Office and hotel buildings want drinks and small parcels carried from a counter to a named person on any floor. Staff lose time on these runs, and goods left at a door go missing. We need an indoor delivery robot that drives among people, uses ordinary lifts, keeps its load shut away until it has recognised the recipient, then opens by itself and holds the load out.

In a crowded lift it has to leave in any direction without first turning its body. It must notice stairs and open edges, and anyone beside it must be able to stop it by hand. Floors are hard or short carpet. Drinks will be spilled in it. The battery must be changeable without taking the body covers off.

This is a premium product: cost matters, but after safety and appearance. The maker is a small robot builder. The volume does not pay for hardened production tools for the large covers.

| Target or limit | Value |
|---|---|
| Yearly volume | 60 |
| Payload | 10 kg |
| Clear space for goods | at least 350 × 350 × 300 mm high |
| Size while travelling | at most 650 × 650 × 1300 mm |
| Mass, empty | at most 120 kg |
| Speed | 1.2 m/s |
| Change of travel direction by 90° | within 1 s |
| Ramp on which it stands without power | 10° |
| Floor steps; lift gaps | 8 mm; 30 mm |
| Handover | 500 to 700 mm high, at least 100 mm beyond the front at that height |
| Push at the leading edge of the powered closure | at most 30 N |
| Spill kept from the electronics, standing level | 0.5 l |
| Work between charges | 4 h |
| Room temperature | up to 30 °C |
| Existing charging dock | contacts 180 and 220 mm above the floor, up to 25 mm off sideways; 29.2 V, 15 A |

# The design

## What the floor asks of each wheel

I plan for 105 kg empty, so 115 kg laden: 1128 N, or 282 N on each of four wheels. A 10° ramp pulls with 1128 × sin 10° = 196 N. On wheels of 140 mm that is 13.7 N·m in all.

The 8 mm step is harder. A 140 mm wheel meets it with a lever of √(70² − 62²) = 32.5 mm, so it needs 282 × 0.0325 = 9.2 N·m for a moment. Into a 30 mm gap the wheel sinks only 1.6 mm.

## Leaving a lift in any direction

Two driven wheels with castors are the cheapest base, but they must turn the body first. A square body at the 650 mm limit sweeps 919 mm across its corners. Mecanum wheels move sideways, but then a roller about 25 mm thick meets the step, and the push needed is 2.6 times the wheel load. A plain 140 mm wheel needs 0.52 times.

So there are four equal modules on a 350 mm square, each driving, steering, braking and springing one wheel. The battery, 150 × 350 × 180 mm, lies low between them.

## Wheel and brake

Each wheel holds a direct-drive hub motor of 8 N·m rated and 15 N·m peak. The ramp asks 3.4 N·m a wheel and the step 9.2. At 1.2 m/s the wheel turns at 164 rpm.

The fixed 42CrMo4 axle hangs from a one-sided leg of 12 mm 7075 aluminium. The wheel's weight bends it by 282 × 0.045 = 12.7 N·m at the leg, about 53 MPa in the flatted, hollow section.

A 6 N·m spring-applied brake sits between wheel and leg. Four give 24 N·m, 1.75 times what the ramp asks. They stop the laden robot at 24 / 0.07 / 115 = 3.0 m/s², or 0.3 g. Toward a face, wheels would lift at that rate only with the centre of mass above 175 / 0.3 = 583 mm; diagonally one lifts above 350 × √2 / 4 / 0.3 = 412 mm. I estimate 400 mm, since the steel plates and battery lie low. That must be measured, and the diagonal speed cut if it is higher, since a lifted wheel doesn't brake.

## Steering without end stops

Turning a standing wheel scrubs a tread 32 mm wide: roughly 0.8 × 282 N × 8 mm = 1.8 N·m. A planetary gearmotor drives a 74-tooth gear through a 20-tooth pinion. Its permitted side load limits the axis to 5 N·m rated; the peak of 12 puts 276 N on a shaft allowed 120, so the driver's limit must come down. At 180°/s the pinion turns at 111 rpm, and the motor reaches 117 on 25.6 V.

A crossed roller bearing of 55 × 120 × 15 mm carries the fork. The wheel's leads pass through its open centre to a slip ring above, so the wheel can turn endlessly.

## Keeping four wheels on the floor

Four rigid wheels would leave one in the air on any step. Each module therefore slides on two 12 mm poles, 98 mm to either side of the steering axis, so the wheel's load does not cock it. One pole guides. The other has bushes with 0.3 mm of play, which take up pitch error.

Two springs of about 10 N/mm, compressed 10 mm, carry some 200 N a module. Travel is 10 mm up and 8 mm down, ended by urethane rings. At 0.3 g each wheel drags with 86 N at the floor. The lower bush then presses 86 × 198 / 65 = 262 N on the guiding pole, at most 14 N·m and 82 MPa.

## Doors that stay out of the corridor

A single leaf hinged at the side of a 650 mm body would sweep 650 mm ahead, and a pair 325 mm. I put each of two leaves on arms that turn about an upright pivot inside the body, 115 mm off the middle. The leaf's edge runs on a radius of 266 mm and reaches 277 mm forward, still inside the skirt's 281. After 55° it stands outside the side panel. The price is width: open leaves reach about 350 mm to each side.

A steel tube joins the upper and lower arm, so one worm gearmotor at the top moves both. It gives 3.5 N·m, or 13 N at the edge. A friction clutch slips at 6 N·m, so 23 N at the edge moves an unlocked door and spares the worm. A solenoid bolt locks each door.

## Holding the goods out

A fixed shelf would make people reach between the doors. A telescopic slide would bring everything out, but adds a second moving stage. A tray on two single rails with 180 mm of travel puts its front 132 mm beyond the doors' face.

The motor can give 0.6 N·m on a 10 mm pinion radius: 60 N, 50 after losses. A current limit halves that. Load and tray on the ramp ask about 21 N. The motor's brake holds 0.1 × 19 / 0.01 = 190 N. With all 100 N at the front edge, each carriage sees 11 N·m, to be checked against the guide's rating.

Below lies an aluminium floor with a 5 mm rubber kerb, and the tray motor has its own kerb.

## Structure and skin for sixty a year

A 6 mm steel base plate, four bent bulkheads and a 5 mm steel deck form the chassis. Slotted aluminium posts carry the cargo box; the shelf for the electronics stands on brass standoffs. Plates are laser-cut and tapped in jigs, so a change costs a jig at most. Housings and legs are milled; shafts and sleeves are turned.

Injection tools for the covers are ruled out. Large covers are formed over plugs and routed, so their walls lean by 2.5° or more to come off. Skirt, band and rim are ABS. Waist, panels and leaves are black polycarbonate, which lets the lidars' infrared through. Small covers are printed. Elastic tape or glue lines of 0.6 mm join panels and leaves to metal, because the plastic grows more with heat.

## Seeing edges, and stopping

Four floor sensors look through the belly's corners, at least 114 mm ahead of any wheel. From 0.6 m/s the robot stops in 0.6² / (2 × 3.0) = 60 mm, which leaves 90 ms for sensor, controller and brakes, still to be measured. From 1.2 m/s it needs 240 mm. It therefore goes faster than 0.6 m/s only toward one of its four faces, where a depth camera sees the floor. Down a 10° ramp the brakes leave (343 − 196) / 115 = 1.28 m/s², so stopping from 0.6 m/s takes 141 mm. The controller therefore lowers the sensors' limit there to 0.4 m/s, which takes 63 mm. The stop button behind the screen opens two contactors and the brakes' supply through a safety controller. From the front, a person would have to reach round the screen for it. A second button in series therefore stands on the deck panel before the screen, 110 mm off the middle and 1 m above the floor. How far the panel gives under a blow on it is to be tested.

## Air and leads

About 111 W stays inside. Air enters through a washable filter in the belly, crosses the computer's fins, drops to the converters and leaves through the belly 324 mm away. At an estimated 7.9 l/s it warms by 111 / (7.9 × 1.2) = 12 K.

Wheel leads pass the slip ring, a covered groove and the hollow axle. All leads of cargo box and head pass two docking connectors, which mate as the box is lowered.

## Build and service

Poles, bulkheads and ducts go on the base plate, then the finished modules, springs and deck. Shelf and band follow, then the cargo box, doors, top frame, panels and head. The leaves are bonded on next. The skirt drops over the whole body and lifts off the same way. Belly pan, battery and hatch come last. With the robot jacked up on its four pads, the pack comes down on its cradle with every cover in place. The jacks bar the straight way out, so it must leave cornerwise under the hanging wheels, with the belly some 260 mm up; to be tested.

## Check against the brief

- Payload 10 kg: met by the drives (3.4 of 8 N·m on the ramp); guide moment to be confirmed.
- Goods space: met, about 380 × 380 × 333 mm.
- Size: met, 566 × 566 × 1175 mm.
- Mass: met, 105 kg of 120.
- Speed: met toward the four faces (164 rpm; 160 W at 8 N·m gives 191); missed diagonally, where 0.6 m/s is the limit, or 0.4 down a 10° ramp. To go faster it must turn its body while driving, until a face leads. This stays open until the corner sensors see farther.
- Change of direction: 0.5 s at full steering speed; to be tested with ramps.
- Standing on 10°: met, 1.75 times.
- Steps and gaps: torque (9.2 of 15 N·m) and travel (10 mm for 8) suffice; to be tested with full cups.
- Handover: met, tray rim at 571 mm, 132 mm out. Goods at the back must still be reached for.
- Closure push: the motor's peak of 5 N·m gives 20 N at a leaf's middle edge and 27 N at its rear edge, which leads on opening, both at the top. The clutch slips only at 32 N there, so the motor's peak, not the clutch, must keep the push below 30 N; to be tested.
- Spill: the floor holds about 0.7 l when level; sealing to be tested.
- Four hours: 1024 Wh / (111 W inside + 24 W for display, lights and door locks + 48 W for the released brakes + an estimated 50 W for driving) = 4.4 h when new, but 3.96 h with a tenth lost to age, so a larger pack or a lower draw is needed; to be tested.
- Room at 30 °C: about 42 °C inside, estimated; to be tested.
- Charging dock: height and sideways error met, bars at 181 and 220 mm, 36 mm to each side of the middle. They lie 6.5 mm behind the skirt's face, so the contacts' reach is to be tested.
- Sixty a year: met without hardened tools for the large covers.
- Cost: not costed.
- People, and edges above 0.6 m/s: seen only by sensors not wired to the safety controller; a safety-rated channel must be added.
- Stop by hand: met, a button within 363 mm of each face.
- Recipient and lifts: camera and router are fitted; recognition and lift calls must still be worked out.

Three more points stay open. With the main switch off the door bolts let go, so nobody's goods are trapped, but nothing is secured either: the need to keep the load shut away is missed there. Bolts that lock by spring and open under power are needed before release, with a key release for staff. How the key reaches both bolts, and whether the top frame has room for it, has to be worked out; the model doesn't have them yet. The tray has no clutch and could push with 55 N at its peak, so its current is limited to 30 N at the pinion, 25 N after losses. It moves only within 2° of level, where load and tray add 4 N to the push; facing down a 10° ramp they would add 21 N. The foot of a shut door gives by an estimated 1 mm under 40 N.

The downhill and tray limits must be measured before release.

design.py (build123d, millimetres) builds the pieces and their assembly, and ends with product, the parts list, where each made piece names the folder of its shop programs. Its other words: bodies: what moves as one, the first standing still; joins: how the copies of a body hold; joints: a tree, each at 0 in the pose drawn; stops: copies that meet at the end of a range; couples: gears, screws, belts and cables; rolls: how it runs on the floor; springs: their two ends; cables: drawn only; order: each copy with the way it comes from, and how far; show: about six seconds of the product at work; along: threaded on before the wire is fixed; carries: the load of its use; yearly: how many are made in a year; spec: the ratings, loads, sizes and flows of such a product; drives: what moves each axis; tools: tool points with their payload. Part 1 of 5:

FILE: design.py
"""Indoor delivery robot on four drive-and-steer modules, with two swing doors and a powered tray. Front is +y."""
import math
from functools import cache

from build123d import *


# ---- Standard fasteners
PITCH = {3: 0.5, 4: 0.7, 5: 0.8, 6: 1, 8: 1, 12: 1, 16: 1}  # M8 and up are fine threads
CLEAR = {3: 3.4, 4: 4.5, 5: 5.5, 6: 6.6}
CAP_HEAD = {3: 5.5, 4: 7, 5: 8.5, 6: 10}  # ISO 4762
BUTTON_HEAD = {3: (5.7, 1.65), 4: (7.6, 2.2), 5: (9.5, 2.75), 6: (10.5, 3.3)}  # ISO 7380
SUNK_HEAD = {d: 2.24 * d for d in CLEAR}  # ISO 10642
KEY_AF = {3: 2.5, 4: 3, 5: 4, 6: 5}
COUNTERBORE = {5: (9.5, 5.4), 6: (11, 6.5)}
STANDOFF_AF = {3: 5.5, 4: 7, 5: 8}
STUD = {3: 6, 4: 8, 5: 8}
LOCK_NUT = {6: (10, 5.2, 7)}  # ISO 7040
LEAD_IN = 0.5
TIGHT = 0.02  # interference of a press fit
GLUE = 0.1  # play of a bonded seat, on the diameter
BOND = 0.6  # elastic line between plastic panels and the metal or glass on them, which grows less with heat
SIDES = (1, -1)
QUARTERS = (0, 90, 180, 270)


def four(x, y):
    return [(x, y), (-x, y), (-x, -y), (x, -y)]


def pair(x, y):
    return [(x, y), (-x, y)]


def circle_of(d, count, start=0):
    return [(d / 2 * math.cos(a), d / 2 * math.sin(a)) for a in (math.radians(start + 360 * k / count) for k in range(count))]


def moved(spots, at=(0, 0), angle=0):
    c, s = math.cos(math.radians(angle)), math.sin(math.radians(angle))
    return [(at[0] + x * c - y * s, at[1] + x * s + y * c) for x, y in spots]


def all_round(spots):
    return [p for a in QUARTERS for p in moved(spots, angle=a)]


# ---- Skin
WALL = 3
SEAM, TRIM = 1, 0.4  # gaps between panels, and at the trimmed edge of a formed shell
TAPER = 3
BAND_Z, WAIST_Z, DOOR_Z, RIM_Z, TOP_Z = 334, 432, 520, 964, 1000
BODY_HALF, BODY_CORNER, CORNER_SHRINK = 261, 102, 0.02  # at the foot of the band
FLANGE_HALF, FLANGE_CORNER = 226, 72  # opening in the top flanges of band and waist
EDGE_R = 5
BAND_EDGE_R = 4
SIDE_SEAM_Y = 158  # the rear panel ends here too, so that it comes off its plug
DOOR_GAP = 3.5  # the leaf's rear edge swings out past the side panel

SKIRT_WALL, SKIRT_TAPER = 4, 2.5
BELLY_Z, KNEE_Z, SKIRT_Z, SHOULDER_Z = 50, 69, 78, 331
SKIRT_HALF, SKIRT_CORNER, SKIRT_SHRINK = 281, 114, 0.03
BELLY_HALF, KNEE_HALF, BELLY_R = 263, 279.5, 9
SHOULDER_R = 7
SKIRT_ROOF = SHOULDER_Z - SKIRT_WALL
BLOCK, BLOCK_IN, LUG_AT, LUG_Z = (20, 20), 5.5, (85, 270), 84  # the skirt stands on eight lugs and lifts off over the whole body
LUG_WEB, LUG_ENDS, LUG_SCREW_Y = 256, (232, 275), 241
BELLY_SCREWS = all_round(pair(60, 238))
BELLY_WHEEL_HOLE = 156
FLOOR_SENSOR, FLOOR_SENSOR_BODY, FLOOR_SENSOR_Z = (8, WALL), (10, 10, 5), 60  # its nose and body; one looks out and down through each corner of the chamfer
JACK_PADS, JACK_PAD = all_round([(0, 232)]), (30, WALL + 1)
PAD_T, PAD_FROM, PAD_Z, PAD_R = 2, 150, (82, 315), 10
LIGHT_RING, LIGHT_RING_T, LIGHT_RING_HOLE = 262, 10, (242, 60)
LIGHT_SCREWS, POLE_HEAD_HOLE = all_round(pair(140, 251)), 13
LED_STRIP = (180, 2, 3)

PORT_W, PORT_R = 104, 18
ROUTER_R = 5  # the square corners of ports and windows keep a cutter's radius
CHARGE_Z, HATCH_Z = (156, 244), (264, 318)
SERVICE_Z, SERVICE_W, SERVICE_DEEP, RECESS_DEEP, SERVICE_GAP = (146, 322), 140, 21, 16, 0.5
SERVICE_POSTS, SERVICE_POST_L, SERVICE_WEB = pair(61, 160) + pair(61, 272), 70, 5
BAR, BAR_R, BAR_Z, BAR_SCREW_X = (72, 22, 14), 8, (220, 181), 24
BAR_BOSS, BAR_THREAD = (2 * BAR_SCREW_X + 10, 10, SERVICE_DEEP - RECESS_DEEP), 11  # it passes through the panel, so that the lug is screwed straight on the copper
BAR_WASHER, BAR_LUG_L, BAR_SPRING = (14, 4.3, 1), 24, (9, 4.3, 1)
WELL, SWITCH_HOLE, SWITCH_X = (70, 26), (19.2, 13), 17  # room for the main switch and the brake release behind the hatch
HATCH_MAGNET_X, MAGNET = 43, (6, 2.5)
FINGER_SLOT = (92, 4)
FINGER_LIP, TILT_POCKET = (2, 8), (6, 14)  # depth and height: a nail hooks behind the hatch's lip, or a press on its foot tilts its top out

WINDOW_W, WINDOW_H, SCOOP_R, SCOOP_DEEP = 98, 35, 22, 5
FRONT_SCOOP_Z, SIDE_SCOOP_Z = 370, 403
BEZEL_BACK, BEZEL_LAP = 238, 7
OVAL, OVAL_Z, SONAR_EYE, SONAR_EYE_X = (84, 44), 403, 24, 19
RANGE_SLOT, RANGE_Z = (47, 6), 419
NOSE_ROOM = 0.3  # the openings for sonars, range sensors and marker lights are so much larger, for paint and scatter
DEPTH_CAMERA, CAMERA_SCREW_X = (90, 25, 25), 22.5
HOOD_BACK, HOOD_EARS = 212, pair(57, 218)
BAND_SCREWS = all_round(pair(115, 239))

REAR_LIGHT_H, REAR_LIGHT_END, REAR_LIGHT_W = 8, -125, 7
RIM_LENS_Z, MARKER, MARKER_X = 982, (34, 6), 72
DECK_PANEL_HALF, DECK_PANEL_T, DECK_LAP = 211, 6, 8
LENS_D, LENS_BODY = 14, (18, 8)

SCREEN, SCREEN_R, SCREEN_TILT, SCREEN_FOOT_Y = (276, 174, 12), 8, 11, 136
DISPLAY = (270, 168, 6)  # 11.6 inch panel behind its cover glass
DISPLAY_GAP, DISPLAY_TAPE_W = 1, 10  # its room all round, and a frame of foam tape in a groove behind its edge
VESA, VESA_LOW, VESA_INSERT = 75, 30, 5  # VESA 75
SCREEN_CABLE = (0, 45, 22)  # place on the screen's back, and diameter
BRACKET_T, BRACKET_W, BRACKET_H, BRACKET_BACK, BRACKET_NOTCH = 3, 140, 114, 92, (40, 121)
HEAD_SCREWS, DECK_FEET = pair(36, 100) + pair(36, 118), pair(150, -130)  # undone from the cargo box, they free the cap with its screen
FOOT_W, FOOT_TOE, FOOT_KNEE, HUMP_TOP, FOOT_WALL = 164, (64, 1003), (100, 1032), 1133, 4.5
FOOT_SCREWS, FOOT_ROOM = pair(55, 84), 3  # the foot is screwed on from below, over the heads of the screen's screws
STOP_HOLE, STOP_PLATE, STOP_HEAD, STOP_RISE, STOP_TRAVEL, STOP_DEEP = 16.2, (46, 42, 1.5), (30, 14), 27, 4, 28
STOP_SEAT = (24, 2)  # the button takes a panel of 3.5 at most
FRONT_STOP = (110, 185)  # a second button, on the deck panel before the screen
HEAD_HOLE, HEAD_HOLE_Y = (40, 42), 100  # way for the button and the leads
FACE_CAMERA_Y, FACE_CAMERA, FACE_CAMERA_TOP = 197, (62, 42, 28), (42, 16)
FACE_SCREWS, FACE_LEAD, FACE_WAY = pair(17, -2), (0, -8), 10  # the lead's small plug, 6 x 3, goes up through it to the camera

# ---- Wheel: z runs along the axle toward the leg
WHEEL_D, TREAD_W, TREAD_R = 140, 42, 5
SHELL_D, LIP_D, WHEEL_W = 124, 128, 50
MOTOR_D, GAP_D, STATOR_D, STACK, STATOR_TEETH = 110, 99, 98, 28, 27
STATOR_BORE, STATOR_HUB, WINDING, JUNCTION = 20, (-16, -2), (62, 92, 38), ((20, 12, 9), 23)
AXLE_D, BEARING_OD, BEARING_W, BEARING_RINGS = 17, 35, 10, (22.8, 23.2)  # 6003
AXLE_COLLAR, AXLE_SEAT, AXLE_THREAD, AXLE_BORE, AXLE_END, AXLE_AF = 22, 14, 12, 7, 64, 12.5
STATOR_KEY, KEY_AT, KEY_DEEP = (5, 12), -9, 3  # DIN 6885 A
KEYWAY = (STATOR_KEY[0] - TIGHT, STATOR_KEY[1] + 0.2)  # P9
WIRE_SLOT, WIRE_SLOT_AT = (7, 20), 9.5
SEAL_OD, SEAL_W, SEAL_AT = 30, 7, 32
HUB_D, HUB_AF, HUB_END, CAP_D, CAP_END = 44, 41, 39, 46, -40
COVER_SCREWS = circle_of(117, 6)
BRAKE_D, BRAKE_FROM, BRAKE_DISC = 93.5, 26, (78, 28.5, 4)
BRAKE_SCREWS = circle_of(64, 3, 90)
LEG_AT, LEG_T, LEG_R, LEG_TOP_W, LEG_CHIN, LEG_SCREW_Y = 45, 12, 40, 56, 24, 17
LEG_MOUTH = 14.2
WHEEL_SOCKET, WHEEL_SOCKET_FOOT, WHEEL_SOCKET_Y = (16, 26, 20), (32, 12, 4), 58  # on the leg; each of the wheel's slim plugs passes the axle nut and the leg
WHEEL_SOCKET_SCREWS = pair(12, WHEEL_SOCKET_Y)
WAVE_WASHER = (22, 17.2, 1)  # 1.8 high when free; it takes up the stack between the bearings
INNER, OUTER = TREAD_W / 2, TREAD_W / 2 + BEARING_W  # faces of the two bearings
SEAT_R, JOURNAL_R = (BEARING_OD - TIGHT) / 2, (AXLE_D - TIGHT / 2) / 2  # N7 where the ring turns, g6 on the standing axle
SHELL_OUT = [(CAP_D / 2, CAP_END, 1), (CAP_D / 2, -WHEEL_W / 2), (LIP_D / 2, -WHEEL_W / 2, 1), (LIP_D / 2, -INNER), (SHELL_D / 2, -INNER), (SHELL_D / 2, INNER)]
SHELL_IN = [(SEAL_OD / 2, -OUTER - 4), (SEAL_OD / 2, -OUTER), (SEAT_R, -OUTER), (SEAT_R, -INNER, LEAD_IN), (MOTOR_D / 2 - 3, -INNER), (MOTOR_D / 2 - 3, -STACK / 2), (MOTOR_D / 2, -STACK / 2), (MOTOR_D / 2, INNER, LEAD_IN)]
COVER_OUT = [(MOTOR_D / 2 - 0.02, INNER - 2, LEAD_IN), (MOTOR_D / 2 - 0.02, INNER), (LIP_D / 2, INNER), (LIP_D / 2, WHEEL_W / 2, 1), (HUB_D / 2, WHEEL_W / 2), (HUB_D / 2, HUB_END, LEAD_IN)]
COVER_IN = [(MOTOR_D / 2 - 4, INNER - 2), (MOTOR_D / 2 - 4, INNER), (SEAT_R, INNER, LEAD_IN), (SEAT_R, OUTER), (SEAL_OD / 2 - 1, OUTER), (SEAL_OD / 2 - 1, SEAL_AT), (SEAL_OD / 2, SEAL_AT), (SEAL_OD / 2, HUB_END, LEAD_IN)]
THREAD_FROM = LEG_AT + LEG_T - 2
AXLE_OUT = [(JOURNAL_R, -OUTER, LEAD_IN), (JOURNAL_R, WAVE_WASHER[2] - INNER), (STATOR_BORE / 2, WAVE_WASHER[2] - INNER, LEAD_IN), (STATOR_BORE / 2, STATOR_HUB[1]), (AXLE_COLLAR / 2, STATOR_HUB[1]), (AXLE_COLLAR / 2, INNER), (JOURNAL_R, INNER),
            (JOURNAL_R, LEG_AT, LEAD_IN), (AXLE_SEAT / 2 - 0.015, LEG_AT), (AXLE_SEAT / 2 - 0.015, THREAD_FROM - 1, 0.3), (AXLE_THREAD / 2, THREAD_FROM - 1), (AXLE_THREAD / 2, AXLE_END, 0.7)]

# ---- Steering and suspension: origin on the floor under the steering axis, the motor at +x
TRACK = 350
DISC_Z, DISC_TOP, DISC_D, DISC_BORE, REBATE = 150, 164, 142, 28, 2  # the disc's top is the counterface of the V-120A, which asks 141
LEAD_GROOVE, LEAD_GUARD, GUARD_SCREWS = (16, 6), (54, 34, 1.5), [(22, 12.5), (22, -12.5)]  # the wheel's leads lie in the disc, behind a plate
RING_Z, RING_W, RING_BORE, RING_OD, RING_PITCH, RING_LAND, SPIGOT = 166, 15, 55, 120, 85, 76, 4  # bolted crossed roller bearing
RING_TOP = RING_Z + RING_W
OUTER_SCREWS, DISC_SCREWS, GEAR_SCREWS = circle_of(105, 8, 22.5), circle_of(65, 4, 45), circle_of(65, 4)
LEG_SCREWS = [(LEG_AT + LEG_T / 2, s * LEG_SCREW_Y) for s in SIDES]
GEAR_MODULE, GEAR_TEETH, PINION_TEETH, BACKLASH = 1.25, 74, 20, 0.08
MOTOR_X = GEAR_MODULE * (GEAR_TEETH + PINION_TEETH) / 2
GEAR_Z, GEAR_TOP, GEAR_HUB, GEAR_BORE, SCALE_RING = 184, 196, 30, 18, (48, 3)
PINION_W, PINION_HUB, PINION_RELIEF = 13, (20, 8), 3.5
SHAFT_D, SHAFT_FLAT, SHAFT_PLAY, SHAFT_PILOT = 8, 7, 0.06, 6  # each hub is broached to its motor's D shaft
HOUSING_Z, LID_Z, LID_T = 173, 202, 6
LID_TOP = LID_Z + LID_T
HOUSING_R, NOSE_R, EAR_R, CHAMBER_D, PINION_ROOM = 68, 27, 15, 96.5, 33
LID_SCREWS, DOWELS, DOWEL, DOWEL_DEEP = circle_of(116, 4, 45), circle_of(116, 2, 90), (4, 12), 7
DIAMOND_SHANK, DIAMOND_D, DIAMOND = 5, 3.98, (2.8, 1.6)  # the second pin's shank, which the lid covers, its head, and the half diagonals of its flats: lands of 1, which take up 0.1 of error in the holes' distance
STEER_MOTOR = dict(d=42, gear=50, can=67, shaft=22, flat=16, boss=25, screws=circle_of(32, 4, 45), thread=4, deep=8)
MOTOR_CAP, MOTOR_PLUG = 14, (15, 5, 4)  # the encoder behind a gearmotor
SLIP_RING, SLIP_FLANGE, SLIP_SCREWS = (25, 36), (44, 3), circle_of(35, 3, 90)
SLIP_ROTOR, SLIP_SLEEVE = 15, (18.5, 14.5, 10)  # a soft sleeve turns the rotor and seals the gear's bore
V_RING, V_RING_LIP, V_RING_GRIP = (7, 6), 0.3, 1.3  # V-120A: height and width of its body; how far its lip is drawn into the disc, and its bore into the bearing
READER, READER_X, READER_SCREWS, READER_LEAD = (18, 30, 2.5), -25, [(-28, 11), (-28, -11)], (-30, 0)
DRIVE_BOARD, DRIVE_POSTS, DRIVE_POST_H, BOARD_T = (72, 116), four(27, 35), 50, 1.6
DAMPER_X, DAMPER_D, DAMPER_Z = -57, 16, 255
POLE_Y, POLE_D, BUMP, DROOP = 98, 12, 10, 8
SLEEVE_Z, SLEEVE_D, SEAT_D, SEAT_T = 126, 20, 28, 3
POLE_BUSH, DOOR_BUSH = (12, 14, 15, 20), (8, 10, 5.5, 15)  # bore, outside, length, flange
BUSH_PLAY, FLOAT_PLAY = 0.06, 0.3  # one pole of a module guides it; the other only keeps it from turning, and its bushes take up the error of the pitch
LID_GROMMET, SCREEN_GROMMET = (3, 6, 7, 8), (17, SCREEN_CABLE[2], 7, 25)
SPRING_OD, SPRING_WIRE, SPRING_COILS, SPRING_FITTED, SPRING_FREE = 27, 3, 6, 50, 60
STOP_RING, SPACER_D, SPACER_BORE = (20, 6), 18, 12.2
SPRING_Z = LID_Z + SEAT_T
SEAT_Z = SPRING_Z + SPRING_FITTED
BUMP_Z, DROOP_Z = SPRING_Z + 1 + BUMP, SLEEVE_Z - 1 - DROOP  # faces of the stop rings
MODULES = four(TRACK / 2, TRACK / 2)
MODULE_NAMES = ("front right", "front left", "rear left", "rear right")
MODULE_YAW = (225, 315, 45, 135)  # each motor points to the robot's middle
FORK_YAW = (180, 0, 0, 180)  # each leg stands inboard


def on_modules(spots):
    return [p for at, yaw in zip(MODULES, MODULE_YAW) for p in moved(spots, at, yaw)]


POLE_SPOTS = [(0, POLE_Y), (0, -POLE_Y)]
POLES = on_modules(POLE_SPOTS)
DISC_OUT = [(DISC_D / 2, DISC_Z, LEAD_IN), (DISC_D / 2, DISC_TOP, LEAD_IN), (RING_LAND / 2, DISC_TOP), (RING_LAND / 2, RING_Z), (RING_BORE / 2 - 0.015, RING_Z), (RING_BORE / 2 - 0.015, RING_Z + SPIGOT, LEAD_IN)]
DISC_IN = [(DISC_BORE / 2, DISC_Z, 1), (DISC_BORE / 2, RING_Z + SPIGOT, 1)]
GEAR_TIP = GEAR_MODULE * (GEAR_TEETH + 2) / 2
GEAR_OUT = [(RING_BORE / 2 - 0.015, RING_TOP - SPIGOT, LEAD_IN), (RING_BORE / 2 - 0.015, RING_TOP), (RING_LAND / 2, RING_TOP), (RING_LAND / 2, GEAR_Z), (GEAR_TIP, GEAR_Z, LEAD_IN), (GEAR_TIP, GEAR_TOP, LEAD_IN), (GEAR_HUB / 2, GEAR_TOP), (GEAR_HUB / 2, GEAR_TOP + SCALE_RING[1], LEAD_IN)]
GEAR_IN = [(GEAR_BORE / 2, RING_TOP - SPIGOT, LEAD_IN), (GEAR_BORE / 2, GEAR_TOP + SCALE_RING[1], LEAD_IN)]
SLEEVE_OUT = [(SLEEVE_D / 2 - 0.2, SLEEVE_Z, LEAD_IN), (SLEEVE_D / 2 - 0.2, HOUSING_Z - 1), (SLEEVE_D / 2 + 0.02, HOUSING_Z), (SLEEVE_D / 2 + 0.02, LID_Z), (SEAT_D / 2, LID_Z), (SEAT_D / 2, SPRING_Z, LEAD_IN)]
SLEEVE_IN = [(POLE_BUSH[1] / 2, SLEEVE_Z, LEAD_IN), (POLE_BUSH[1] / 2, SPRING_Z, LEAD_IN)]

# ---- Chassis
BASE_Z, BASE_T, BASE_HALF, WHEEL_HOLE = BELLY_Z + WALL, 6, 257, 168
BASE_TOP = BASE_Z + BASE_T
DECK_T, DECK_HALF, DECK_CORNER = 5, 261, 102
DECK_TOP = BAND_Z - LIGHT_RING_T
DECK_Z = DECK_TOP - DECK_T
SEAT_OUT = [(STOP_RING[0] / 2, BUMP_Z + STOP_RING[1], LEAD_IN), (STOP_RING[0] / 2, SEAT_Z), (SEAT_D / 2, SEAT_Z), (SEAT_D / 2, SEAT_Z + SEAT_T, LEAD_IN), (SPACER_D / 2, SEAT_Z + SEAT_T), (SPACER_D / 2, DECK_Z, LEAD_IN)]
SEAT_IN = [(SPACER_BORE / 2, BUMP_Z + STOP_RING[1], LEAD_IN), (SPACER_BORE / 2, DECK_Z, LEAD_IN)]
SPACER_OUT = [(SPACER_D / 2, BASE_TOP, LEAD_IN), (SPACER_D / 2, DROOP_Z - STOP_RING[1], LEAD_IN)]
SPACER_IN = [(SPACER_BORE / 2, BASE_TOP, LEAD_IN), (SPACER_BORE / 2, DROOP_Z - STOP_RING[1], LEAD_IN)]
POLE_SPIGOT, POLE_ENDS = 8, (BASE_TOP - 2, DECK_Z + 3)  # its spigots stand in holes that one jig reams in base plate and deck
POLE_OUT = [(POLE_SPIGOT / 2 - 0.01, POLE_ENDS[0], 0.3), (POLE_SPIGOT / 2 - 0.01, BASE_TOP), (POLE_D / 2, BASE_TOP, LEAD_IN), (POLE_D / 2, DECK_Z, LEAD_IN), (POLE_SPIGOT / 2 - 0.01, DECK_Z), (POLE_SPIGOT / 2 - 0.01, POLE_ENDS[1], 0.3)]  # h6 shaft
POLE_THREAD = 18
BATTERY, BATTERY_PLUG, TERMINALS, BMS_SOCKET = (150, 350, 180), (44, 20, 14), pair(12, 0), (0, -20)
CRADLE, CRADLE_SCREWS, BATTERY_SCREWS = (160, 410), four(30, 195), four(55, 150)  # the pack is let down on its cradle through base plate and belly pan
CRADLE_BREAK = 0.5  # both edges, since hands carry the pack by its cradle
STEEL_T = 3
BULKHEAD_W, BULKHEAD_FLANGE, BULKHEAD_WINDOW, BULKHEAD_HOLES = 160, 30, (90, 150), pair(55, 20)
BULKHEAD_X, BULKHEAD_Y, BULKHEAD_H = 84, 184, DECK_Z - BASE_TOP
BULKHEADS = [((0, BULKHEAD_Y), 0), ((-BULKHEAD_X, 0), 90), ((0, -BULKHEAD_Y), 180), ((BULKHEAD_X, 0), 270)]
BULKHEAD_TAPS = moved(SERVICE_POSTS, (0, -BASE_TOP))
SERVICE_Y = BULKHEAD_Y + STEEL_T + SERVICE_POST_L
LUG_SCREWS, SKIRT_SCREWS = all_round(pair(LUG_AT[0], LUG_SCREW_Y)), all_round(pair(*LUG_AT))
BULKHEAD_SCREWS = [p for at, a in BULKHEADS for p in moved(BULKHEAD_HOLES, at, a)]
SPEAKER_AT, SPEAKER_D, SPEAKER_HOLE = (190, -55), 50, 40
DECK_WAY, DECK_NOTCH, MOTOR_HOLE, LEAD_HOLE = (90, 70, 15), (148, 228), 52, 30
GROMMET, GROMMET_BARB, EDGE_GUARD = (3, 3.5, 2.2), 0.8, (1.5, 3, 1.5)  # wall, reach of a flange, its thickness
FUSES, FUSES_Y = (86, 20, 14), -6  # the fuses hang through the deck into the battery's bay
CORNER_LEADS, SPEAKER_LEAD = four(100, 215), (215, -100)
DECK_LEADS = MODULES + CORNER_LEADS + [SPEAKER_LEAD]
FAN, FAN_AT, FAN_HOLE, FAN_SCREW = (60, 25), pair(199, 0), 57, 25
FAN_SCREWS = [p for at in FAN_AT for p in moved([(FAN_SCREW, FAN_SCREW), (-FAN_SCREW, -FAN_SCREW)], at)]
PROFILE, SLOT_LIP, SLOT_W, SLOT_DEEP, SLOT_INNER, POST_THREAD = (20, 40), 1.8, 6, 5.5, 10, 15  # 20 x 40 slotted profile
POST_CORES = [(0, 10), (0, -10)]
LOWER_POSTS = four(175, 65)
LOWER_POST_SCREWS = [p for at in LOWER_POSTS for p in moved(POST_CORES, at)]
SHELF_T, SHELF_HALF, SHELF_CORNER, SHELF_NOTCH = 5, 250, 95, (120, 234)
SHELF_TOP = WAIST_Z - WALL
SHELF_Z = SHELF_TOP - SHELF_T
SHELF_POSTS = four(205, 125)
SHELF_WAY, SHELF_WAYS = (36, 70, 12), pair(135, 0)
BOARD_POST_H, BOARD_CORNER = 10, 3
POWER_BOARD, POWER_BOARD_AT = (150, 90), (0, -115)
DOOR_BOARD, DOOR_BOARD_AT = (150, 64), (0, 166)
POWER_HOLES, DOOR_HOLES = four(POWER_BOARD[0] / 2 - 5, POWER_BOARD[1] / 2 - 5), four(DOOR_BOARD[0] / 2 - 5, DOOR_BOARD[1] / 2 - 5)
EAR, EAR_T = 12, 3  # fixing ears of the bought boxes
LIDAR_POST_H = 25  # it lifts the scan plane 17 over the camera hoods, and over the antennas
UNITS = {  # size, places, the turn of its ears, the height that it stands on
    "Computer": ((190, 120, 60), [(0, -100)], 0, SHELF_TOP),
    "Safety controller": ((70, 60, 40), [(85, 75)], 0, SHELF_TOP),
    "Router": ((60, 70, 28), [(-100, 85)], 0, SHELF_TOP),
    "Inertial unit": ((30, 30, 14), [(0, 10)], 0, SHELF_TOP),
    "Lidar": ((50, 50, 18), [(178, 178), (-178, -178)], -45, SHELF_TOP + LIDAR_POST_H),
    "Converter": ((60, 46, 32), pair(138, 0), 90, DECK_TOP),
    "Fuse block": ((110, 50, 36), [(0, 165)], 0, DECK_TOP),
    "Contactor": ((44, 44, 56), pair(55, 66), 0, DECK_TOP),
    "Shunt regulator": ((70, 26, 30), [(0, 218)], 0, DECK_TOP),
    "Release battery": ((100, 30, 32), [(0, -179)], 0, DECK_TOP),
}
UP, DOWN, FORE, AFT = (0, 0, 1), (0, 0, -1), (0, 1, 0), (0, -1, 0)
PLUG, COMPUTER_PLUG_Z = (9, 7, 5), 20.5
TOP_PLUGS = {"Fuse block": [(x, y) for y in (-13, 13) for x in range(-45, 46, 18)], "Contactor": [(-10, 8), (10, 8), (0, -12)], "Converter": [(-20, 0), (0, 0), (20, 0)],
             "Shunt regulator": pair(20, 0), "Release battery": [(-40, 0)],
             "Safety controller": [(x, y) for x in (22, 0, -22) for y in (-20, 0, 20)], "Router": [(x, y) for y in (-20, 20) for x in (-18, 0, 18)], "Inertial unit": [(0, 0)], "Lidar": []}
UNIT_PLUGS = {name: [((*at, UNITS[name][0][2] + PLUG[2]), UP) for at in spots] for name, spots in TOP_PLUGS.items()}
UNIT_PLUGS["Computer"] = [((x, face[1] * (UNITS["Computer"][0][1] / 2 + PLUG[2]), COMPUTER_PLUG_Z), face) for face, row in ((FORE, range(75, -76, -25)), (AFT, (0, 52.5, -40, -57.5, -75))) for x in row]
SOCKETS = {  # where the leads plug into each board
    "Drive board": {"supply": (-7, 0), "bus": (6, 6), "steering": (8, -4), "wheel": (0, 46), "wheel signals": (0, -50), "angle": (-29, -12)},
    "Power board": {
        **{label: (16 * n - 56, 37) for n, label in enumerate(("left range", "front left", "door board", "battery", "front sonar", "safety", "front right", "right range"))},
        **{label: (16 * n - 56, -37) for n, label in enumerate(("rear left", "release switch", "rear sonar", "light", "computer", "safety outputs", "speaker", "rear right"))},
        **{label: (20 * n - 50, 22) for n, label in enumerate(("left converter", "main switch", "supply", "charge out", "charge in", "right converter"))},
        "left fan": (-68, 0), "right fan": (68, 0), "release battery": (-68, -16), "precharge": (68, -16)},
    "Door board": {
        **{f"{side} {label}": (s * 61, 9.5 * n - 16) for side, s in (("right", 1), ("left", -1)) for n, label in enumerate(("motor", "shut", "open", "marker", "lock"))},
        "tray in": (44, -24), "tray out": (44, -14), "supply": (44, 22), "tray motor": (-42, -24), "rear light": (-44, 12), "bus": (-44, 22)},
}
SOCKET_PEG_D, SOCKET_PEGS = 3, moved([(-3.2, 6.2 * s) for s in (-1, 1)], SOCKETS["Power board"]["charge out"])  # for the pegs of a two-pin Mega-Fit socket
LIDAR_HEAD = (50, 24)
ANTENNAS, ANTENNA = [(-185, 185), (185, -185)], (16, 40)
DOCKS, DOCK, DOCK_H, DOCK_TONGUE, DOCK_HOOD = pair(135, -108), (30, 74), 45, (20, 62, 12), 13  # all leads of the cargo box and the head pass two docking connectors, which mate as the box is lowered
DOCK_EARS, DOCK_WAYS = [(0, s * (DOCK[1] + EAR) / 2) for s in SIDES], [30 - 6 * n for n in range(11)]
DOCK_SCREWS = [p for at in DOCKS for p in moved(DOCK_EARS, at)]


def unit_screws(*names):
    return [p for n in names for at in UNITS[n][1] for p in moved(pair((UNITS[n][0][0] + EAR) / 2, 0), at, UNITS[n][2])]


DECK_UNITS, SHELF_UNITS = ([n for n in UNITS if UNITS[n][3] == z] for z in (DECK_TOP, SHELF_TOP))

# ---- Cooling: in through the belly at the left, over the computer's fins, down through the shelf to the converters, out through the belly at the right
VENT, VENT_AT, VENT_YAWS = (80, 80, 6), (160, 25), (0, 180)  # the outlet in the base plate; the inlet lies half a turn from it
OUTLET = (76, 76, 6)  # in the belly pan, which laps over the base plate's cut edge
FILTER, FILTER_T, FILTER_FRAME, FILTER_ROOM = (92, 92, 4), 3, 7, 2  # it clings to the base plate in the belly pan's opening, and is pulled off by hand
DUCT_WALL, DUCT_PLAY, DUCT_Z, DUCT_NECK = 1.6, 0.3, (BASE_Z + 1, DECK_TOP - 1), 12  # its ends slide into base plate and deck
DUCT_BOSS, DUCT_EARS = 12, moved([(25, 51), (-25, -51)], VENT_AT)
LOUVRES, LOUVRE_PITCH, LOUVRE_W, LOUVRE_LEAN = 7, 10, 12, 30  # they point outward, so that the inlet doesn't draw the outlet's air
VENTS, DUCT_SCREWS = ([p for yaw in VENT_YAWS for p in moved(spots, angle=yaw)] for spots in ([VENT_AT], DUCT_EARS))
NOZZLE, NOZZLE_AT, NOZZLE_SCREWS = (38, 70, 5), (-178, 0), [(-196, 47 * s) for s in SIDES]
NOZZLE_Z, NOZZLE_NECK, NOZZLE_LIP = (DECK_TOP + FAN[1] + 1, 505), 5, 455  # it hangs from the shelf, 1 over the left fan
VANES, VANE_PITCH, VANE_DEEP, VANE_YAW = 3, 16, 20, -35  # they aim the air at the computer
SHELF_VENT, SHELF_VENTS = (56, 32, 8), [(x, -184) for x in (-66, 0, 66)]  # behind the fins

# ---- Cargo box, doors and tray
SILL_TOP, SILL_T, SILL_HALF, SILL_CORNER = DOOR_Z - WALL, 6, 245, 92
SILL_Z = SILL_TOP - SILL_T
DRIVER_HOLE = 11  # over the eight screws that hold the cargo box, and under the six of the cap
SILL_WAY, SILL_WAY_AT, SILL_GROMMET = (52, 72, 14), (-10, 93), (8, 12, 7, 16)  # for the tray's motor and sensors; rubber rims keep drips out
RISERS, RISER = pair(70, -214), (56, 16)  # ways for the leads to the head
CLIP, CLIP_Z = (53, 14, 12), (680, 860)
LINER_T, LINER_HALF, LINER_R, LINER_FRONT, JAMB, CEILING_Z = 1.5, 203, 50, 180, (236, 216), 896
LINER_SCREW_Z, CEILING_SCREW_Z, CEILING_FLANGE, CEILING_LIP = (620, 840), 910, (180, 924), 908
CEILING_FRONT, CARGO_CAMERA = 190, (0, -40)
UPPER_POSTS = four(LINER_HALF + LINER_T + PROFILE[0] / 2, 65)
UPPER_POST_SCREWS = [p for at in UPPER_POSTS for p in moved(POST_CORES, at)]
FLOOR_Z, FLOOR_T, FLOOR_HALF, FLOOR_FRONT, FLOOR_CORNER = 532, 5, 204, 210, 45
KERB, MOTOR_KERB, FLOOR_PLUG = (7, 5), (52, 40), (15, 1.5)
FLOOR_TOP = FLOOR_Z + FLOOR_T
FLOOR_SPACERS, FLOOR_SPACER_D = [(0, 165), *pair(188, 15), *pair(165, -160)], 12
RAIL, RAIL_X, RAIL_Y, RAIL_PITCH, RAIL_HOLES, RAIL_SINK = (15, 280, 10), 130, 60, 40, 7, 4.5  # miniature profile rail, size 15
RAIL_SCREWS = [p for k in range(0, RAIL_HOLES, 2) for p in pair(RAIL_X, RAIL_Y + (k - RAIL_HOLES // 2) * RAIL_PITCH)]
CARRIAGE, CARRIAGE_H, CARRIAGE_Y, CARRIAGE_HOLES = (32, 58.8, 12), 16, -20, four(12.5, 12.5)
CARRIAGE_SCREWS = [p for at in pair(RAIL_X, CARRIAGE_Y) for p in moved(CARRIAGE_HOLES, at)]
TRAY_TRAVEL, BUFFER_D = 180, 10
BUFFERS = [p for y in (CARRIAGE_Y - (CARRIAGE[1] + BUFFER_D) / 2, CARRIAGE_Y + TRAY_TRAVEL + (CARRIAGE[1] + BUFFER_D) / 2) for p in pair(RAIL_X + 13.5, y)]
TRAY_Z, TRAY_T = FLOOR_TOP + CARRIAGE_H, 5
PAN_Z = TRAY_Z + TRAY_T
TRAY_PLATE, TRAY_WINDOW, TRAY_WINDOWS = (380, 45), (60, 130), four(70, 85)
KEY_HOLE, PLUG_SLOT = 7, (36, 16)  # in the tray plate, over the motor's screws and the floor's plugs
PAN_HALF, PAN_H, PAN_CORNER, PAN_R, PAN_SCREWS = (196, 201), 13, 50, 6, four(165, 150)
TRAY_MOTOR = dict(d=36, gear=33, can=79, shaft=20, flat=15, boss=22, screws=circle_of(28, 4), thread=3, deep=7)  # its brake is in the can
TRAY_MOTOR_AT, TRAY_MOTOR_HOLE, MESH_PLAY = (-12, 100), 46, 0.6  # with the tray in, the motor slides in its holes to set the mesh
RACK_MODULE, TRAY_TEETH, TRAY_PINION_W, TRAY_PINION_HUB = 1, 20, 7, (16, 7)
RACK, RACK_Y, RACK_HOLES, RACK_PILOT = (12, 220, 10), 10, (-90, 0, 90), 7
RACK_X = TRAY_MOTOR_AT[0] + RACK_MODULE * TRAY_TEETH / 2  # its pitch line
RACK_SCREWS = [(RACK_X + RACK_PILOT - RACK_MODULE, RACK_Y + y) for y in RACK_HOLES]
TRAY_SENSORS, SENSOR_L, SENSOR_GAP = [(RACK_X + 5, -90), (RACK_X + 5, 70)], 30, 1.5
PIVOT, DOOR_SWING, PIVOT_HOLE = (115, 11), 55, 6.1
LOWER_ARM_Z, UPPER_ARM_Z, ARM_R, UPRIGHT_X, ARM_KNEES = DOOR_Z + 1, 912, 20, (8, 48), (205, 180)
ARM_EDGES = [(UPRIGHT_X[0], ARM_KNEES[0]), (PIVOT[0] - 8, PIVOT[1] - 36), (PIVOT[0] + 32, PIVOT[1] - 10), (UPRIGHT_X[1], ARM_KNEES[1])]
DOOR_POST, DOOR_POST_X = (30, 20, 1.5), 27  # a closed tube, so that the upper arm holds the lower one
LOWER_RIB_R, UPPER_RIB_R, RIB_END_Y = 204, 190, 175  # each arm runs on behind the leaf as a rib, which passes outside the side panel
GLIDE_AT, GLIDE_D, GLIDE_STEM = (37, 173), 10, 4  # it carries the door's weight on the sill
KEEPER_AT, KEEPER_GAP = (46, 155), 1  # it runs under the top frame, so that the door can't be lifted off its pivot; the gap takes up the sawn posts' lengths
LOCK_AT, LOCK_HOLE, LOCK_BODY, LOCK_NOSE, LOCK_BOLT, LOCK_STROKE = (57, 133), 7, (25, 40), 12, 6, 7
PIVOT_OUT = [(3, SILL_Z - 9, 0.7), (3, SILL_TOP), (8, SILL_TOP), (8, DOOR_Z, 0.3), (DOOR_BUSH[0] / 2 - 0.03, DOOR_Z), (DOOR_BUSH[0] / 2 - 0.03, DOOR_Z + DOOR_BUSH[2], LEAD_IN)]
FRAME_Z, FRAME_T, FRAME_HALF, FRAME_CORNER, FRAME_FRONT, FASCIA_W, FASCIA_TOP = 929, 5, 222, 75, 205, 270, 961
FRAME_TOP = FRAME_Z + FRAME_T
FRAME_WINDOW, FRAME_WINDOW_Y = (150, 200), -70
HEAD_POST_L = TOP_Z - DECK_PANEL_T - FRAME_TOP
HUB_Z, HUB_STEM, HUB_FLANGE, HUB_BOSS, HUB_SET_Z = UPPER_ARM_Z + STEEL_T, 12, (42, 4), 18, 924
# The hub is a slip clutch: 870 N from the disc spring, 6 N m, so 23 N at the leaf's edge moves a door and spares its worm.
CLUTCH_BORE, CLUTCH_T, THRUST_D, DISC_SPRING = 12.2, 1, 26, (25, 1.1)  # the spring is 1.6 high when free
FLANGE_Z, CLUTCH_NUT_Z = HUB_Z + CLUTCH_T, UPPER_ARM_Z - CLUTCH_T - DISC_SPRING[1]
HUB_OUT = [(HUB_STEM / 2, UPPER_ARM_Z - 9.5, 0.7), (HUB_STEM / 2, FLANGE_Z), (HUB_FLANGE[0] / 2, FLANGE_Z), (HUB_FLANGE[0] / 2, FLANGE_Z + HUB_FLANGE[1], LEAD_IN), (HUB_BOSS / 2, FLANGE_Z + HUB_FLANGE[1]), (HUB_BOSS / 2, FRAME_Z - KEEPER_GAP - 0.5, LEAD_IN)]
WORM_BOX, WORM_END, WORM_CAN, WORM_SHAFT, WORM_HOLES = (40, 58, 33), 18, (31.5, 64), 15, pair(15, 13) + pair(15, -35)
WORM_SCREWS = [p for at in pair(*PIVOT) for p in moved(WORM_HOLES, at)]
RIB_T, RIB_W, RIB_AT, RIB_PIN, RIB_SCREW, RIB_FEET = 2, 26, 115, 235, 212, (226.5, 204)
TAPE_W, TAPE_Z = 19, (530, 910)  # foam tape on ribs and door posts
ARM_NIB = 12  # the leaf's corner lies on it, and elastic polyurethane glue fills the line along the rest of the arm
RIB_YAWS = (90, 180, 270)
WAIST_SCREWS, RIB_SCREWS = ([p for a in RIB_YAWS for p in moved(pair(RIB_AT, y), angle=a)] for y in (RIB_PIN, RIB_SCREW))
LEAN, SKIRT_LEAN = math.tan(math.radians(TAPER)), math.tan(math.radians(SKIRT_TAPER))


def half(z):
    return BODY_HALF - (z - BAND_Z) * LEAN


def corner(z):
    return BODY_CORNER - (z - BAND_Z) * CORNER_SHRINK


def skirt_half(z):
    return SKIRT_HALF - (z - SKIRT_Z) * SKIRT_LEAN


def skirt_corner(z):
    return SKIRT_CORNER - (z - SKIRT_Z) * SKIRT_SHRINK


def pinion_out(module, teeth, width, hub):
    tip = module * (teeth + 2) / 2
    return [(tip, 0, 0.3), (tip, width, 0.3), (hub[0] / 2, width), (hub[0] / 2, width + hub[1], LEAD_IN)]


def beside_arm(start, end, share, angle, out):
    """A spot so far outside an edge of the right door's arm, at an angle of the door."""
    along = Vector(end) - Vector(start)
    at = Vector(start) + along * share + Vector(along.Y, -along.X).normalized() * out - Vector(PIVOT)
    return moved([(at.X, at.Y)], PIVOT, -angle)[0]


DOOR_STOPS = pair(*beside_arm(*ARM_EDGES[:2], 0.25, 0, BUFFER_D / 2)) + pair(*beside_arm(*ARM_EDGES[2:], 0.75, DOOR_SWING, BUFFER_D / 2))
SENSOR_LAP = 1.5  # the arm's edge passes a sensor's middle 0.5 degrees before the door is shut, and 0.8 before it is open
DOOR_SENSORS = [(s * x, y) for s in SIDES for x, y in (beside_arm(*ARM_EDGES[:2], 0.17, 0, -SENSOR_LAP), beside_arm(*ARM_EDGES[2:], 0.64, DOOR_SWING, -SENSOR_LAP))]
SHAFT_MOUTH = SHAFT_D + 2 * LEAD_IN


# The screen's back: x across, y up its slope, z out of the glass.
SCREEN_PLANE = Plane((0, SCREEN_FOOT_Y, TOP_Z + 1.5), x_dir=(-1, 0, 0), z_dir=(0, math.cos(math.radians(SCREEN_TILT)), math.sin(math.radians(SCREEN_TILT))))
VESA_HOLES = moved(four(VESA / 2, VESA / 2), (0, VESA_LOW + VESA / 2))
STOP_PLANE = Plane((0, (FOOT_TOE[0] + FOOT_KNEE[0]) / 2, (FOOT_TOE[1] + FOOT_KNEE[1]) / 2), x_dir=(1, 0, 0), z_dir=(0, FOOT_TOE[1] - FOOT_KNEE[1], FOOT_KNEE[0] - FOOT_TOE[0]))

# Just inside the skirt's rear: y is the height, z points out.
SERVICE_PLANE = Plane((0, SKIRT_WALL + SERVICE_GAP - skirt_half(0), 0), x_dir=(1, 0, 0), z_dir=(0, -1, SKIRT_LEAN))
FACE_LEAN = 10  # the camera housing's front leans back so far over its height
FACE_PLANE = Plane((0, FACE_CAMERA[1] / 2 - FACE_LEAN / 2, FACE_CAMERA[2] / 2), x_dir=(-1, 0, 0), z_dir=(0, FACE_CAMERA[2], FACE_LEAN))
CHAMFER_SLOPE = (KNEE_HALF - BELLY_HALF) / (KNEE_Z - BELLY_Z)
FLOOR_SENSOR_R = (SKIRT_HALF - SKIRT_CORNER) * (math.sqrt(2) - 1) + BELLY_HALF + (FLOOR_SENSOR_Z - BELLY_Z) * CHAMFER_SLOPE
# On the chamfer's outside, z pointing out. The beams meet the floor at 289 each way, 114 or more ahead of any wheel in any direction.
FLOOR_SENSORS = [Rot(0, 0, yaw - 45) * Plane((0, FLOOR_SENSOR_R, FLOOR_SENSOR_Z), x_dir=(1, 0, 0), z_dir=(0, 1, -CHAMFER_SLOPE)).location for yaw in QUARTERS]
BACK = Plane.XZ  # x across, y the height, z toward the rear
ON_TOP = (Align.CENTER, Align.CENTER, Align.MIN)
UNDER = (Align.CENTER, Align.CENTER, Align.MAX)


# ---- Sketches and features that several pieces share
def rounded(width, depth, radius, at=(0, 0), plane=Plane.XY):
    with BuildSketch(plane) as sketch:
        with Locations(at):
            RectangleRounded(width, depth, radius)
    return sketch.sketch


def square(half_width, radius, z=0):
    return rounded(2 * half_width, 2 * half_width, radius, plane=Plane.XY.offset(z))


def polygon(points, plane=Plane.XY):
    """A closed outline; a third number rounds that corner."""
    with BuildSketch(plane) as sketch:
        with BuildLine():
            Polyline(*[p[:2] for p in points], close=True)
        make_face()
        for p in (p for p in points if len(p) > 2 and p[2]):
            fillet(sketch.vertices().sort_by_distance((*p[:2], 0))[0], p[2])
    return sketch.sketch


def port(width, low, high, low_r, high_r, plane=BACK):
    return polygon([(-width / 2, low, low_r), (width / 2, low, low_r), (width / 2, high, high_r), (-width / 2, high, high_r)], plane)


def slot(size, at, plane=Plane.XY, turn=0):
    with BuildSketch(plane) as sketch:
        with Locations(at):
            SlotOverall(*size, rotation=turn)
    return sketch.sketch


def nose_opening(size, at):
    """The nose is bonded on the opening's floor; the room lies above and beside it."""
    return slot([side + NOSE_ROOM for side in size], (at[0], at[1] + NOSE_ROOM / 2), BACK)


def flatted(d, low, high, turn=0):
    """A circle, cut off by flats where x is low and high."""
    with BuildSketch() as sketch:
        Circle(d / 2)
        with Locations(*moved([((low + high) / 2, 0)], angle=turn)):
            Rectangle(high - low, 2 * d, rotation=turn, mode=Mode.INTERSECT)
    return sketch.sketch


def belted(circles, plane=Plane.XY):
    """The outline of a taut belt round circles (x, y, r), listed anticlockwise."""
    def touch(a, b):
        way = math.atan2(b[1] - a[1], b[0] - a[0]) - math.acos((a[2] - b[2]) / math.dist(a[:2], b[:2]))
        return [(c[0] + c[2] * math.cos(way), c[1] + c[2] * math.sin(way)) for c in (a, b)]
    lines = [touch(a, b) for a, b in zip(circles, circles[1:] + circles[:1])]
    with BuildSketch(plane) as sketch:
        with BuildLine():
            for (a, b), (c, _) in zip(lines, lines[1:] + lines[:1]):
                Line(a, b)
                TangentArc(b, c, tangent=Vector(b) - Vector(a))
        make_face()
    return sketch.sketch


def bent(points, thickness, plane=Plane.YZ, radii=None):
    """The section of a bent sheet whose right-hand face runs through the points. Inner radii are one thickness unless given."""
    ways = [(Vector(b) - Vector(a)).normalized() for a, b in zip(points, points[1:])]
    lefts = [Vector(-w.Y, w.X) for w in ways]
    near, far = [points[0]], [tuple(Vector(points[0]) + lefts[0] * thickness)[:2]]
    for k, p in enumerate(points[1:-1]):
        inner, left_turn = radii[k] if radii else thickness, ways[k].cross(ways[k + 1]).Z > 0
        mitre = Vector(p) + (lefts[k] + lefts[k + 1]) * (thickness / (1 + lefts[k].dot(lefts[k + 1])))
        near.append((*p, inner + thickness * left_turn))
        far.append((mitre.X, mitre.Y, inner + thickness * (not left_turn)))
    return polygon([*near, points[-1], tuple(Vector(points[-1]) + lefts[-1] * thickness)[:2], *far[::-1]], plane)


def teeth(module, count, z):
    """Involute teeth of 20 degrees, one centred on +x."""
    pitch, pressure = module * count / 2, math.radians(20)
    base, tip, root = pitch * math.cos(pressure), pitch + module, pitch - 1.25 * module
    involute = lambda a: math.tan(a) - a
    spread = lambda r: (math.pi * module / 2 - BACKLASH) / (2 * pitch) + involute(pressure) - involute(math.acos(min(base / r, 1)))
    polar = lambda r, a: (r * math.cos(a), r * math.sin(a))
    start, step = max(base, root), 2 * math.pi / count
    with BuildSketch(Plane.XY.offset(z)) as sketch:
        with BuildLine():
            for a in (k * step for k in range(count)):
                for s in SIDES:
                    ThreePointArc(*[polar(r, a + s * spread(r)) for r in (start, pitch, tip)])
                    if start > root:
                        Line(polar(root, a + s * spread(root)), polar(start, a + s * spread(start)))
                ThreePointArc(*[polar(tip, a + s * spread(tip)) for s in (-1, 0, 1)])
                ThreePointArc(polar(root, a + spread(root)), polar(root, a + step / 2), polar(root, a + step - spread(root)))
        make_face()
    return sketch.sketch


def broken(points):
    """An outline of (r, z); a third number chamfers that corner."""
    out = []
    for k, p in enumerate(points):
        others = (points[k - 1], points[(k + 1) % len(points)])
        out += [tuple(p[i] + (q[i] - p[i]) * p[2] / math.dist(p[:2], q[:2]) for i in (0, 1)) for q in others] if len(p) > 2 else [p]
    return out


def lathe_section(outside, inside=None):
    """Both lists rise in z; a bore that starts above the piece's foot is blind."""
    low, high = outside[0][1], outside[-1][1]
    if not inside:
        return broken([(0, low), *outside, (0, high)])
    return broken([*outside, *inside[::-1], *([(0, inside[0][1]), (0, low)] if inside[0][1] > low else [])])


def turned(outside, inside=None):
    revolve(polygon(lathe_section(outside, inside), Plane.XZ), Axis.Z)


def rod(d, low, high, spots=((0, 0),), mode=Mode.ADD, plane=Plane.XY):
    with Locations(*[plane * Pos(x, y, low) for x, y in spots]):
        Cylinder(d / 2, high - low, align=ON_TOP, mode=mode)


def bore(d, low, high, spots=((0, 0),), plane=Plane.XY):
    rod(d, low, high, spots, Mode.SUBTRACT, plane)


def block(size, at, mode=Mode.ADD):
    with Locations(at):
        Box(*size, align=ON_TOP, mode=mode)


def tube(outer, inner, low, high):
    turned([(outer / 2, low), (outer / 2, high)], [(inner / 2, low), (inner / 2, high)])


def drilled(*groups):
    """Through holes along z: pairs of a diameter and its places."""
    for d, spots in groups:
        with Locations(*spots):
            Hole(d / 2, depth=2 * TOP_Z)


def tapped(d, depth, places):
    """Blind threads that go down from each place; the tap drill goes three pitches on."""
    with Locations(*places):
        Cylinder(d / 2, depth, align=UNDER, mode=Mode.SUBTRACT)
        Cylinder((d - PITCH[d]) / 2, depth + 3 * PITCH[d], align=UNDER, mode=Mode.SUBTRACT)


def countersunk(d, places, depth):
    with Locations(*places):
        CounterSinkHole(CLEAR[d] / 2, SUNK_HEAD[d] / 2, depth, 90)


def counterbored(d, places, depth):
    with Locations(*places):
        CounterBoreHole(CLEAR[d] / 2, COUNTERBORE[d][0] / 2, COUNTERBORE[d][1], depth)


def mouth(d, places):
    """The lead-in that a spot drill leaves."""
    with Locations(*places):
        Cone(0, d / 2, d / 2, align=UNDER, mode=Mode.SUBTRACT)


def cut_through(sketch):
    extrude(sketch, 2 * TOP_Z, both=True, mode=Mode.SUBTRACT)


def keep(sketch):
    extrude(sketch, 2 * TOP_Z, both=True, mode=Mode.INTERSECT)


def up(spots, z, plane=Plane.XY):
    """Places on a face that looks up."""
    return [plane * Pos(x, y, z) for x, y in spots]


def down(spots, z, plane=Plane.XY):
    """Places on a face that looks down."""
    return [plane * Pos(x, y, z) * Rot(180, 0, 0) for x, y in spots]


def shaft_section():
    return flatted(SHAFT_D + SHAFT_PLAY, -SHAFT_D, SHAFT_FLAT - (SHAFT_D - SHAFT_PLAY) / 2)


def shaft_hole(low, high):
    cut_through(shaft_section())
    mouth(SHAFT_MOUTH, down([(0, 0)], low) + up([(0, 0)], high))


def facing(at, way):
    return Plane(at, z_dir=way).location


def front_plane(y):
    return Plane.XZ.offset(-y)


@cache
def tower(low, high, inset=0, edge=0):
    """The tapering body between two heights, inset from its skin, its top edge rounded."""
    with BuildPart() as body:
        loft([square(half(z) - inset, corner(z) - inset, z) for z in (low, high)], ruled=True)
        if edge:
            fillet(body.edges().group_by(Axis.Z)[-1], edge)
    return body.part


@cache
def skirt_body(low, high, inset=0, edge=0):
    with BuildPart() as body:
        loft([square(skirt_half(z) - inset, skirt_corner(z) - inset, z) for z in (low, high)], ruled=True)
        if edge:
            fillet(body.edges().group_by(Axis.Z)[-1], edge)
    return body.part


@cache
def belly_body(inset=0, past=0):
    slope, rise = CHAMFER_SLOPE, (SKIRT_HALF - KNEE_HALF) / (SKIRT_Z - KNEE_Z)
    low, high = inset * math.hypot(1, slope), inset * math.hypot(1, rise)
    knee = (low - high) / (slope - rise)
    rows = [(BELLY_Z + inset, BELLY_HALF + inset * slope - low), (KNEE_Z + knee, KNEE_HALF + knee * slope - low), (SKIRT_Z + past, SKIRT_HALF + past * rise - high)]
    with BuildPart() as body:
        loft([square(h, h - SKIRT_HALF + SKIRT_CORNER, z) for z, h in rows], ruled=True)
        fillet([e for e in body.edges() if e.bounding_box().size.Z < 0.01 and e.center().Z < SKIRT_Z - 1], BELLY_R - inset)
    return body.part


@cache
def pan_body(inset=0, past=0):
    slope = (PAN_HALF[1] - PAN_HALF[0]) / PAN_H
    with BuildPart() as body:
        loft([square(h, h - PAN_HALF[1] + PAN_CORNER, z) for z in (inset, PAN_H + past) for h in [PAN_HALF[0] + z * slope - inset * math.hypot(1, slope)]], ruled=True)
        fillet(body.edges().group_by(Axis.Z)[0], PAN_R - inset)
    return body.part


# ---- Skin
def cradle_outline(grow=0):
    return rounded(CRADLE[0] + 2 * grow, CRADLE[1] + 2 * grow, 10 + grow)


def grown(size, grow, at=(0, 0), z=0):
    """A rounded rectangle of a width, a depth and a radius, larger by so much all round."""
    return rounded(size[0] + 2 * grow, size[1] + 2 * grow, size[2] + grow, at, Plane.XY.offset(z))


def belly_vents():
    return rounded(*OUTLET, VENTS[0]), grown(FILTER, FILTER_ROOM, VENTS[1])


def light_outline(grow=0):
    return square(LIGHT_RING + grow, LIGHT_RING + grow - BODY_HALF + BODY_CORNER)


def make_belly_pan():
    with BuildPart() as pan:
        add(belly_body(0, -TRIM))
        add(belly_body(WALL, 5), mode=Mode.SUBTRACT)
        bore(BELLY_WHEEL_HOLE, BELLY_Z - 1, BASE_Z + 1, MODULES)
        drilled((CLEAR[5], BELLY_SCREWS), (SPEAKER_HOLE, [SPEAKER_AT]), (JACK_PAD[0] + 2, JACK_PADS))
        for place in FLOOR_SENSORS:
            bore(FLOOR_SENSOR[0] + GLUE, -WALL - 1, 1, plane=Plane(place))
        cut_through(cradle_outline(2))
        for vent in belly_vents():
            cut_through(vent)
    return pan.part


def skirt_ports():
    """Charging recess and hatch."""
    return [port(PORT_W, *CHARGE_Z, PORT_R, ROUTER_R), port(PORT_W, *HATCH_Z, ROUTER_R, PORT_R)]


def make_skirt():
    with BuildPart() as skirt:
        add(skirt_body(SKIRT_Z, SHOULDER_Z, 0, SHOULDER_R))
        add(skirt_body(SKIRT_Z - 5, SKIRT_ROOF, SKIRT_WALL, SHOULDER_R - SKIRT_WALL), mode=Mode.SUBTRACT)
        cut_through(light_outline(SEAM))
        for opening in skirt_ports():
            extrude(opening, SKIRT_HALF + 5, mode=Mode.SUBTRACT)
    return skirt.part


def make_cover_block():
    """Bonded in the skirt by its leaning face, or under the deck panel by its top; it takes an insert from below."""
    (width, height), out = BLOCK, skirt_half(LUG_Z) - SKIRT_WALL - LUG_AT[1]
    with BuildPart() as part:
        extrude(polygon([(-BLOCK_IN, 0), (out, 0), (out - height * SKIRT_LEAN, height), (-BLOCK_IN, height)], Plane.YZ), width / 2, both=True)
        bore(5, 0, 10)
    return part.part


def make_skirt_lug():
    rise = LUG_Z - STEEL_T
    with BuildPart() as lug:
        extrude(bent([(LUG_ENDS[0], BASE_TOP), (LUG_WEB, BASE_TOP), (LUG_WEB, rise), (LUG_ENDS[1], rise)], STEEL_T), BLOCK[0] / 2, both=True)
        drilled((CLEAR[5], [(0, LUG_SCREW_Y)]), (CLEAR[4], [(0, LUG_AT[1])]))
    return lug.part


@cache
def pad_outline():
    """What the pad covers of its corner, which points to +y."""
    with BuildPart() as zone:
        for k, plane in enumerate((Plane.YZ, Plane.XZ)):
            extrude(rounded(200, PAD_Z[1] - PAD_Z[0], PAD_R, (PAD_FROM + 100, sum(PAD_Z) / 2), plane.rotated((0, 0, 45))), 400, both=True, mode=Mode.INTERSECT if k else Mode.ADD)
    return zone.part


def make_corner_pad():
    with BuildPart() as pad:
        add(skirt_body(SKIRT_Z - 20, SHOULDER_Z + 10, -PAD_T), rotation=(0, 0, 45))
        add(skirt_body(SKIRT_Z - 25, SHOULDER_Z + 15), rotation=(0, 0, 45), mode=Mode.SUBTRACT)
        add(pad_outline(), mode=Mode.INTERSECT)
    return pad.part


def on_slope(z):
    """How far up the skirt's leaning face a height lies."""
    return z * math.hypot(1, SKIRT_LEAN)


BAR_SCREWS = [p for z in BAR_Z for p in pair(BAR_SCREW_X, on_slope(z))]
HATCH_MID = on_slope(sum(HATCH_Z) / 2)
HATCH_MAGNETS, SWITCHES = pair(HATCH_MAGNET_X, HATCH_MID - 4), pair(SWITCH_X, HATCH_MID + 6)


def make_service_panel():
    low, high = map(on_slope, CHARGE_Z)
    with BuildPart() as panel:
        extrude(port(SERVICE_W, *map(on_slope, SERVICE_Z), 6, 6, Plane.XY), -SERVICE_DEEP)
        loft([port(PORT_W - 2 * k, low + k, high - k, PORT_R - k, ROUTER_R, Plane.XY.offset(z)) for k, z in ((0, 0), (8, -RECESS_DEEP))], mode=Mode.SUBTRACT)
        extrude(rounded(*WELL, 6, (0, SWITCHES[0][1])), WALL - SERVICE_DEEP, mode=Mode.SUBTRACT)
        for at in SWITCHES:
            block((*SWITCH_HOLE, SERVICE_DEEP), (*at, -SERVICE_DEEP), Mode.SUBTRACT)
        extrude(rounded(PORT_W + 2, TILT_POCKET[1] + 2, 2, (0, on_slope(HATCH_Z[0]) + TILT_POCKET[1] / 2 - 1)), -TILT_POCKET[0], mode=Mode.SUBTRACT)
        bore(MAGNET[0] + 0.2, -MAGNET[1], 0, HATCH_MAGNETS)
        for z in BAR_Z:
            cut_through(slot((BAR_BOSS[0] + 0.6, BAR_BOSS[1] + 0.6), (0, on_slope(z))))
        rear = Plane(SERVICE_PLANE.location.inverse() * BACK.offset(SERVICE_Y).location)  # through the ends of its standoffs
        for d, start, end in ((8, -SERVICE_DEEP, 0), (CLEAR[3], 0, SERVICE_WEB), (6.5, SERVICE_WEB - 0.1, SERVICE_DEEP)):
            bore(d, start, end, SERVICE_POSTS, rear)
    return panel.part
